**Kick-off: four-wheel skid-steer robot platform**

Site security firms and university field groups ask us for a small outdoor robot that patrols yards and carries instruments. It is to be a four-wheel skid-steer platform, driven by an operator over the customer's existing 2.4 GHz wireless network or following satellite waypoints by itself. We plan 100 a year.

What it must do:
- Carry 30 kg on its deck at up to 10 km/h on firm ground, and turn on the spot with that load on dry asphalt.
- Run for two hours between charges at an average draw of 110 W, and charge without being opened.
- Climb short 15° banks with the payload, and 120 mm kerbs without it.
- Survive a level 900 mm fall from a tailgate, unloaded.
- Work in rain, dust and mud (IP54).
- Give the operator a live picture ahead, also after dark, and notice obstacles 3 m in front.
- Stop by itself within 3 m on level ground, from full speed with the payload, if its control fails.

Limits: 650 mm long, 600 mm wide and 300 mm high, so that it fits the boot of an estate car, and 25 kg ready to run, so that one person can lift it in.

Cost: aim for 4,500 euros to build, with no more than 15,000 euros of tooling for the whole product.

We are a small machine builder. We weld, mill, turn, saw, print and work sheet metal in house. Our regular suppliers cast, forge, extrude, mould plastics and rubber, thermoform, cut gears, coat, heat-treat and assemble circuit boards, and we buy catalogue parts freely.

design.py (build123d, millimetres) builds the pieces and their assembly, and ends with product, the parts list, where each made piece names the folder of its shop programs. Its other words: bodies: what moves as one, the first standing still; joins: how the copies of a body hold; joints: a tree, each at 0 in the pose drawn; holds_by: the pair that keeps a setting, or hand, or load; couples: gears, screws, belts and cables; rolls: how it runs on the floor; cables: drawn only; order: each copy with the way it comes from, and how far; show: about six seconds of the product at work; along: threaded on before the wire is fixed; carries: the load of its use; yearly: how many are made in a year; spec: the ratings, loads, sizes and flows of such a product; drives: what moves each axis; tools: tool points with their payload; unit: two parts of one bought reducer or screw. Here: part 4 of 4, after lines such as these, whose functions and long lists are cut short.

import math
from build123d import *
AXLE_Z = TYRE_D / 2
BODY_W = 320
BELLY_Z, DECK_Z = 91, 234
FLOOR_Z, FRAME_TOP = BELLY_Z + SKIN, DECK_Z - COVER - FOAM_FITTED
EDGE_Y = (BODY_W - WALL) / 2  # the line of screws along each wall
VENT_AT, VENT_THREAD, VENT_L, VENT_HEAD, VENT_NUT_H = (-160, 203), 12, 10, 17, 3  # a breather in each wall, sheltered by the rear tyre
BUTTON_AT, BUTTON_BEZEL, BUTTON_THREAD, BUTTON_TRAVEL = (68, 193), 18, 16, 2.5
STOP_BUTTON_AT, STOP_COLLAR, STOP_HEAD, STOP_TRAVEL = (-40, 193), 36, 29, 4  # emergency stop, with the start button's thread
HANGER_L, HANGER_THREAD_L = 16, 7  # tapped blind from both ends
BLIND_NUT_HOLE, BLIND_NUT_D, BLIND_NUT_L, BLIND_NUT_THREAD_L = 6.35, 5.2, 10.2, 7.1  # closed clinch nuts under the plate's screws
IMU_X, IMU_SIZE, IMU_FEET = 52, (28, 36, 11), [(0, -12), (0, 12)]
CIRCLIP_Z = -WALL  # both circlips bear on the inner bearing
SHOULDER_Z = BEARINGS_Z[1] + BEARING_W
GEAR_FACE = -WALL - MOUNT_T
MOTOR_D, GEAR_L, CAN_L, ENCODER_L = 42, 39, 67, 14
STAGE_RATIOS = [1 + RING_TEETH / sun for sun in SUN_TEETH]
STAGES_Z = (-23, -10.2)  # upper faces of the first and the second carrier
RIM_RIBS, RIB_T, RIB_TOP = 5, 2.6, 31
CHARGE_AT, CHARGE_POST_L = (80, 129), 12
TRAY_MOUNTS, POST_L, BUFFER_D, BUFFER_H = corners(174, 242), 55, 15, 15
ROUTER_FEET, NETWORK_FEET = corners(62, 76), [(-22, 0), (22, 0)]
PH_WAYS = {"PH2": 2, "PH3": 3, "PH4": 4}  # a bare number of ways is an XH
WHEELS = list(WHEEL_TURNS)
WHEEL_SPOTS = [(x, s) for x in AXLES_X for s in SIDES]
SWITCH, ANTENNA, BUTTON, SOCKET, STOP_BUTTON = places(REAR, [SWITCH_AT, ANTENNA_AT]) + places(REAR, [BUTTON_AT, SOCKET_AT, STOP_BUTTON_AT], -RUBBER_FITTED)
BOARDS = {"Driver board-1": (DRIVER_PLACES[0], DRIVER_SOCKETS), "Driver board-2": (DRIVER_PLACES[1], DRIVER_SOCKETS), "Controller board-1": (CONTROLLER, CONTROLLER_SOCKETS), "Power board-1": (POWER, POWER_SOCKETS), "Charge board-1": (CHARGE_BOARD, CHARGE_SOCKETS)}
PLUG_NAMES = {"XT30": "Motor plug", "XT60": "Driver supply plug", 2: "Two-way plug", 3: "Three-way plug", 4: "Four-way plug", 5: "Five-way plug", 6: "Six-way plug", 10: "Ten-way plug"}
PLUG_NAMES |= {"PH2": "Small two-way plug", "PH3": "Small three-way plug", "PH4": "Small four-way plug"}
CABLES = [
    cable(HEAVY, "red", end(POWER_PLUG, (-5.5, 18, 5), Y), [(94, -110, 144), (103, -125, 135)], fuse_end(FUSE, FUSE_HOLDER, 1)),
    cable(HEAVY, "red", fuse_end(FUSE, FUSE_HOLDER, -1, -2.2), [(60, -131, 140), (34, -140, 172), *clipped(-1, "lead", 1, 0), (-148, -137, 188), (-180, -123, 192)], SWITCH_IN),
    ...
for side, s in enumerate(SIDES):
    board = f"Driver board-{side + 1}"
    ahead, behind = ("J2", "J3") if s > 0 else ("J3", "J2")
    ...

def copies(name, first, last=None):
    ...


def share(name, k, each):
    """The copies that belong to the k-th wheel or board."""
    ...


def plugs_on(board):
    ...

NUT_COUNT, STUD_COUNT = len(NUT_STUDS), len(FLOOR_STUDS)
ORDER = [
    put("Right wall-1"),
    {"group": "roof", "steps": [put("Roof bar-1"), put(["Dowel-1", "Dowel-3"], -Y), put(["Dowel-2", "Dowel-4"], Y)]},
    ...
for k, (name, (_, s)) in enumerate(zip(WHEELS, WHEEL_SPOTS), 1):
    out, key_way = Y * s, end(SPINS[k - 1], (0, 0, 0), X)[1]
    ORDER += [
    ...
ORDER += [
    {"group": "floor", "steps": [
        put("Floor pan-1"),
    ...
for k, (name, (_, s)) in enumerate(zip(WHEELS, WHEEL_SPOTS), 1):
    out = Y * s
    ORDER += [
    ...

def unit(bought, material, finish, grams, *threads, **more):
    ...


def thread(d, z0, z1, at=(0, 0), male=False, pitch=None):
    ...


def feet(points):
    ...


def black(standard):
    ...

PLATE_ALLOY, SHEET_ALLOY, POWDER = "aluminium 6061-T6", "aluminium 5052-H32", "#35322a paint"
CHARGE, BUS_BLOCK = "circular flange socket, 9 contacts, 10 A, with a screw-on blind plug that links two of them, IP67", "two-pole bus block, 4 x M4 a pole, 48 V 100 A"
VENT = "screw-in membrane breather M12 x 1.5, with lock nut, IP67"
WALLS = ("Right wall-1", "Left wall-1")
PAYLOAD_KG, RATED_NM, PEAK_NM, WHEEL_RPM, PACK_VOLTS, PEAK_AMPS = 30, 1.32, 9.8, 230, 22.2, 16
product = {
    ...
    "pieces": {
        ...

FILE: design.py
        "Handle": unit("bridge handle, 132 mm centres, counterbored for M6, 1000 N", "PA6-GF30", "black plastic", 65),
        "Breather": unit(VENT, "PA6", "black plastic", 2.2, thread(VENT_THREAD, 0, -VENT_L, male=True, pitch=1.5)),
        "Breather nut": unit(VENT, "PA6", "black plastic", 0.3, thread(VENT_THREAD, 0, VENT_NUT_H, pitch=1.5)),
        "Breather seal": unit("flat sealing washer 12 x 16 x 1, EPDM", "rubber", "black rubber", 0.1),
        "Satellite receiver": unit("GPS receiver 5 Hz, 70 mm flush-mount puck, 5 V 0.5 W, IP67", "plastic", "#35322a plastic", 80, *feet([(0, 0)])),
        "Inertial unit": unit("nine-axis inertial unit 50 Hz, 5 V 0.2 W", "plastic", "red plastic", 14, *feet(IMU_FEET)),
        "Router": unit("wireless router 802.11n, two ports, 12 V 5 W", "aluminium", "dark grey paint", 150, *feet(ROUTER_FEET)),
        "Network module": unit("serial-to-Ethernet module, two channels, 5 V 1 W", "aluminium", "blue paint", 45, *feet(NETWORK_FEET)),
        "Battery": unit("lithium polymer battery pack 6S 22.2 V 12.5 Ah, 50 A, 100 A peak, hard case, with balancing protection board and thermistor", "ABS", "#2456a6 plastic", 1725),
        "Battery plug": unit("keyed power plug XT90, 90 A", "plastic", "yellow plastic", 9),
        "Thermistor plug": unit("JST XH plug, 2 ways, keyed, 3 A", "plastic", "white plastic", 0.3),
        "Fuse holder": unit("maxi blade fuse holder 32 V 60 A", "plastic", "black plastic", 35),
        "Fuse": unit("maxi blade fuse 32 V 50 A", "plastic and zinc", "red plastic", 6),
        "Logic fuse holder": unit("mini blade fuse holder 32 V 30 A", "plastic", "black plastic", 10),
        "Logic fuse": unit("mini blade fuse 32 V 3 A", "plastic and zinc", "violet plastic", 0.5),
        "Precharge resistor": unit("wirewound resistor 33 ohm, rated 25 W, in an aluminium housing", "aluminium", "gold anodised aluminium", 16),
        "Power relay": unit("power relay 24 V coil 1.8 W, contact 70 A", "plastic and copper", "black plastic", 45),
        "Bus block": unit(BUS_BLOCK, "plastic", "black plastic", 28),
        "Bus bar": unit(BUS_BLOCK, "brass", "brass", 18),
        "Gap pad": unit("thermal pad 50 x 46 x 2.5, self-adhesive, 3 W/mK", "silicone", "light blue rubber", 16),
        "Motor plug": unit("XT30 board socket with plug, keyed, 30 A peak", "plastic and brass", "yellow plastic", 2),
        "Driver supply plug": unit("XT60 board socket with plug, keyed, 60 A peak", "plastic and brass", "yellow plastic", 7),
        **{PLUG_NAMES[ways]: unit(f"JST XH header with plug, {ways} ways, keyed, 3 A", "plastic", "white plastic", 0.25 * ways) for ways in (2, 3, 4, 5, 6, 10)},
        **{PLUG_NAMES[kind]: unit(f"JST PH header with plug, {ways} ways, keyed, 2 A", "plastic", "white plastic", 0.15 * ways) for kind, ways in PH_WAYS.items()},
        "Grommet": unit("rubber grommet for a 20 mm hole, 20 x 15, 1.5 mm panel", "rubber", "black rubber", 1.9, flexible=True),
        "Cable clip": unit("nylon P-clip 10 mm, 10 wide, M4, black", "pa6", "black plastic", 0.85, flexible=True),
        "Rubber mount": unit("rubber buffer mount 15 x 15 M4, stud 10 mm and tapped hole", "steel, bonded", "black", 7.6, thread(4, 0, -10, male=True), thread(4, BUFFER_H, BUFFER_H - 5.5)),
        "Tray post": unit("hexagon standoff M4 x 55, female-female, 7 across flats, brass", "brass", "brass", 18, thread(4, 0, 12), thread(4, POST_L, POST_L - 12)),
        "Hanger": unit("hexagon standoff M3 x 16, female-female, tapped blind, 5.5 across flats, brass", "brass", "brass", 2.8, thread(3, 0, HANGER_THREAD_L), thread(3, HANGER_L, HANGER_L - HANGER_THREAD_L)),
        "Plate nut": unit("self-clinching blind nut M4, closed end, stainless", "stainless steel 304", "stainless steel", 1.7, thread(4, -0.9, BLIND_NUT_THREAD_L - 0.9)),
        "Charge post": unit("hexagon standoff M3 x 12, female-female, 5.5 across flats, brass", "brass", "brass", 2.1, thread(3, 0, CHARGE_POST_L / 2), thread(3, CHARGE_POST_L, CHARGE_POST_L / 2)),
        "Rim nut": unit("nylon-insert flange nut M5, class 8, zinc plated, DIN 6926", "steel, class 8", "zinc steel", 2.2, thread(5, 0, 7.1)),
        "Handle washer": unit("large washer ISO 7093 M6, 6.4 x 18 x 1.6", "steel", "zinc steel", 2.8),
        "Cover stop": unit("aluminium round spacer M4 x 2, plain, outside 6", "aluminium", "black anodised aluminium", 0.07),
        "Window spacer": unit("aluminium round spacer M4 x 5, plain, outside 8", "aluminium", "aluminium", 0.48),
        "Dowel": {"bought": "ISO2338 4x14"}, "Clocking dowel": {"bought": "ISO2338 4x16"}, "Charge stud": {"bought": "STUD M3x8"}, "Board standoff": {"bought": "STANDOFF M3x8"},
        "Floor stud": {"bought": "STUD M4x12"}, "Strap stud": {"bought": "STUD M4x15"}, "Panel stud": {"bought": "STUD M4x30", "finish": POWDER},
        **{name: {"bought": "ISO10511 M4"} for name in ("Stud nut", "Strap nut", "Panel nut")},
        # The frame's seams and the screws that pass the skin take a non-setting sealant, which holds nothing; the screws of drives and boards take thread locker
        "Shelf nut": {"bought": "CLINCH M4"}, "Socket nut": {"bought": "CLINCH M3"},
        "Wheel nut": black("ISO7040 M10"), "Wheel washer": black("ISO7089 M10"), "Rim screw": black("ISO7380 M5x20"), "Housing screw": black("ISO4762 M5x16"),
        "Frame screw": black("ISO10642 M4x20"), "Upper window screw": black("ISO7380 M4x16"), "Lower window screw": black("ISO7380 M4x12"), "Socket screw": black("ISO7380 M3x8"),
        **{name: black("ISO7380 M4x10") for name in ("Belly screw", "Panel screw", "Cover screw", "Plate screw")},
        "Switch screw": {"bought": "ISO7380 M4x10", "finish": "stainless steel"},
        **{name: {"bought": "ISO7380 M3x6", "finish": "stainless steel"} for name in ("Sensor screw", "Carrier screw", "Board screw", "Module screw")},
        "Strip screw": black("ISO10642 M3x6"), "Seam screw": black("ISO10642 M3x8"), "Hanger screw": black("ISO10642 M3x10"),
        "Clip screw": {"bought": "ISO7380 M4x8"}, "Clip washer": {"bought": "ISO7089 M4"},
        "Gearbox screw": {"bought": "ISO4762 M4x20"}, "Mount screw": {"bought": "ISO4762 M4x20"}, "Dog screw": {"bought": "ISO4026 M4x5"},
        "Handle screw": black("ISO4762 M6x20"), "Handle nut": {"bought": "ISO7040 M6"}, "Tray screw": {"bought": "ISO7380 M4x6"},
    },
    "bodies": {
        "chassis": ["Right wall-1"],
        **{
            f"{name} wheel": [f"{piece}-{k}" for piece in ("Axle", "Axle spacer", "Output carrier", "Motor key", "Drive dog", "Dog screw", "Coupling sleeve", "Shaft circlip", "Hub key", "Hub", "Tyre", "Inner tube", "Tyre valve", "Wheel washer", "Wheel nut")]
            + share("Bearing inner ring", k, 2) + share("Rim half", k, 2) + share("Rim screw", k, RIM_RIBS) + share("Rim nut", k, RIM_RIBS)
            for k, name in enumerate(WHEELS, 1)
        },
        **{f"{name} carrier": [f"First carrier-{k}"] for k, name in enumerate(WHEELS, 1)},
        **{f"{name} rotor": [f"Motor rotor-{k}", f"Encoder magnet-{k}"] for k, name in enumerate(WHEELS, 1)},
        "key": ["Switch key-1"],
        "plunger": ["Start plunger-1"],
        "stop head": ["Stop head-1"],
    },
    "joins": [
        *[[name, "Roof bar-1", "press"] for name in copies("Dowel", 1, 4)],
        *[[name, "Floor pan-1", "press"] for name in copies("Floor stud", 1, STUD_COUNT) + copies("Strap stud", 1, 4) + copies("Charge stud", 1, 4)],
        *[[f"Clocking dowel-{k}", wall, "press"] for k, wall in enumerate(2 * WALLS, 1)],
        *[[name, "Rear panel-1", "press"] for name in copies("Panel stud", 1, 2)],
        ["Seam strip-1", "Rear cover-1", "weld"],  # spot welds, dressed flush before coating
        ["Cover rib-1", "Front cover-1", "weld"],
        *[[name, f"Driver heat sink-{k}", "press"] for k in (1, 2) for name in share("Board standoff", k, 4)],
        *[[name, "Electronics tray-1", "press"] for name in copies("Board standoff", 9, 16)],
        *[[name, sheet, "press"] for nut, count, sheet in (("Shelf nut", 3, "Sensor shelf-1"), ("Plate nut", 4, "Rear cover-1"), ("Socket nut", 4, "Rear panel-1")) for name in copies(nut, 1, count)],
        *[[f"Shaft seal-{k}", f"Bearing housing-{k}", "press"] for k in range(1, 5)],
        *[[name, f"Axle-{k}", "press"] for k in range(1, 5) for name in share("Bearing inner ring", k, 2)],
        *[[f"Tyre-{k}", name, "press"] for k in range(1, 5) for name in share("Rim half", k, 2)],  # the air presses the beads against the flanges
        *[[f"Tyre valve-{k}", f"Inner tube-{k}", "glue"] for k in range(1, 5)],  # vulcanised to its rubber foot by the tube's maker
        *[[f"Motor thermistor-{k}", f"Motor stator-{k}", "glue"] for k in range(1, 5)],
        *[[plug, board, "solder"] for board in BOARDS for plug in plugs_on(board)],
        *[[name, "Battery-1", "press"] for name in ("Battery plug-1", "Thermistor plug-1")],  # sprung contacts, pulled by hand
        *[[f"{name}-1", f"{name} holder-1", "press"] for name in ("Fuse", "Logic fuse")],  # sprung contacts, pulled by hand
        *[[f"{cover} gasket-1", seat, "glue"] for cover in ("Front", "Rear") for seat in (*WALLS, "Roof bar-1", f"{cover} header-1")],  # self-adhesive
        *[[f"Cover stop-{k}", seat, "glue"] for k, seat in enumerate((*WALLS, "Roof bar-1", "Roof bar-1", *WALLS), 1)],  # bonded over their threads
        ["Battery pad-1", "Battery cradle-1", "glue"],  # pads are self-adhesive
        ["Battery pad-2", "Battery-1", "glue"],
        *[[f"Gap pad-{k}", f"Driver heat sink-{k}", "glue"] for k in (1, 2)],
    ],
    "joints": [
        *[
            {"name": name + part, "type": "hinge", "on": "chassis", "moves": name + (part or " wheel"), "at": [x, s * y, AXLE_Z], "axis": [0, 1, 0]}
            for name, (x, s) in zip(WHEELS, WHEEL_SPOTS)
            for part, y in (("", BODY_W / 2 + (CIRCLIP_Z + SHOULDER_Z) / 2), (" carrier", BODY_W / 2 + GEAR_FACE + STAGES_Z[0]), (" rotor", BODY_W / 2 + GEAR_FACE - GEAR_L))
        ],
        {"name": "main switch", "type": "hinge", "on": "chassis", "moves": "key", "at": [*SWITCH.position], "axis": [-1, 0, 0], "range": [0, 90], "holds_by": ["Main switch-1", "Switch key-1"]},  # the switch's own detent
        {"name": "start", "type": "slide", "on": "chassis", "moves": "plunger", "at": [*BUTTON.position], "axis": [1, 0, 0], "range": [0, BUTTON_TRAVEL]},  # the button's own spring returns it
        {"name": "stop", "type": "slide", "on": "chassis", "moves": "stop head", "at": [*STOP_BUTTON.position], "axis": [1, 0, 0], "range": [0, STOP_TRAVEL]},  # the button's own latch holds it in
    ],
    "couples": [
        couple
        for k, name in enumerate(WHEELS, 1)
        for couple in (
            {"follows": f"{name} carrier", "drive": name, "ratio": STAGE_RATIOS[1], "between": [f"First carrier-{k}", f"Output carrier-{k}"], "unit": True},
            {"follows": f"{name} rotor", "drive": f"{name} carrier", "ratio": STAGE_RATIOS[0], "between": [f"Motor rotor-{k}", f"First carrier-{k}"], "unit": True},
        )
    ],
    "drives": [{"joint": name, "by": [f"Motor stator-{k}", f"Motor rotor-{k}"], "rated": RATED_NM, "peak": PEAK_NM, "speed": 6 * WHEEL_RPM, "brake": False} for k, name in enumerate(WHEELS, 1)],
    "rolls": {"along": [1, 0, 0], "wheels": [[name, f"Tyre-{k}"] for k, name in enumerate(WHEELS, 1)]},
    "tools": [{"on": "Rear cover-1", "at": [0, 0, DECK_Z], "payload_kg": PAYLOAD_KG}],
    "carries": [{"on": ["Rear cover-1", "Front cover-1"], "newtons": 10 * PAYLOAD_KG}],
    # Rails
    #   Pack, 22.2 V, 50 A, and 100 A at peak: battery, 50 A fuse, main switch, 70 A relay, bus block and both drivers, in 4 mm2. All four motors at peak take 64 A, which the controller allows for 10 s.
    #   Precharge: 33 ohm across the relay fills the drivers' 5.3 mF in a second once the main switch is on; a bus that is up at once tells of a welded contact.
    #   Logic feed, 22.2 V, 1.2 A: from the main fuse through a 3 A fuse, where the wire gets thin, and the main switch's auxiliary contact to power board J1; return to the bus block.
    #   12 V, 1 A, from the power board: router (J8), headlights (J5, switched), start button's green ring (J4).
    #   5 V, 2.2 A, from the power board: controller (J2), camera (J6), scanner (J7); through the controller: encoders, receiver, inertial unit, network module.
    #   Charging, 25.2 V, 2 A: socket, charge board (J2 to J1: 3 A fuse, switch, blocking diode), logic fuse, main fuse and the pack's protected XT90 terminals; return from the bus block.
    #   The pack's own board balances the cells and ends an overcharge; no cell tap leaves the pack. Its thermistor (charge board J3) opens the switch under 1 C, over 44 C or if unplugged. The diode keeps the socket dead.
    # Loads and inputs
    #   Motors, 2.75 A rated and 16 A peak, limited by the gate drivers: the right and the left driver, J2 and J3, in 1.5 mm2, each with its red lead on the plug's plus pin.
    #   Drivers: controller J6 and J7. Encoders with their motors' thermistors: controller J2 to J5. Receiver: J8. Inertial unit: J9. Network module: J10. Stop loop: J11.
    #   The HOLD line pulls in the power relay (power board J3) and the drivers' brake relays, and wakes the bridges. It comes from a watchdog chip, which the control loop must retrigger every 45 ms, and runs through the stop loop:
    #   the latching stop button on the tail, which opens both cores, and two contacts of the tail socket, linked by its blind plug or by an operator's latching stop button in its place. With the charger plugged in the loop is open.
    #   HOLD rises once the start button (J4) is held and the bus is within 1 V of the pack.
    #   Braking under power is ramped: the PWM follows each encoder's speed down, so that the motor gives back 8 A at most, and reaches zero only at rest.
    #   Loss of the radio link leaves HOLD up: the robot ramps to a stop, holds its wheels by their encoders, and drives on when the link is back and the stick has been centred. The rated current holds it on 25 deg, or on 12 with the payload.
    #   Stop: HOLD falls if the stop loop opens, the processor hangs or its pin sticks, or the main switch opens, whose auxiliary contact cuts the logic even while the motors generate.
    #   A relay then takes each motor off its bridge and puts it across 1.5 ohm, which stops the loaded robot from full throttle in 2.4 m; a second relay shorts the resistor about 2 s later.
    #   There is no holding brake: switched off or stopped on a slope it rolls, at 0.4 m/s on 20 deg, or 1 m/s with the payload.
    #   Scanner: serial to the network module. Network module and camera: Ethernet to the router. Router: coax to the antenna. There is no fan.
    "cables": CABLES,
    "order": ORDER,
    "show": [
        {"move": {"main switch": 90}, "seconds": 0.5},
        {"move": {"start": BUTTON_TRAVEL}, "seconds": 0.3},
        {"move": {"start": 0}, "light": True, "seconds": 0.3},
        {"move": {"roll": 900}, "seconds": 2.5},
        {"move": {"roll": 0}, "seconds": 2.5},
    ],
    "spec": {
        "size": [580, 542, 265],
        "grams": 23100, "volts": PACK_VOLTS, "watts": 110, "run_hours": 2,
        "loads": [
            {"on": "Handle-1", "newtons": 680, "way": [-1, 0, 0]},  # three times its weight
            {"on": "Right wall-1", "newtons": 5500, "way": [0, 0, -1], "at": [0, -EDGE_Y, FRAME_TOP]},  # a drop of 900 mm, 2750 N on each wheel
            {"joint": WHEELS[0], "newton_metres": PEAK_NM},
        ],
    },
}
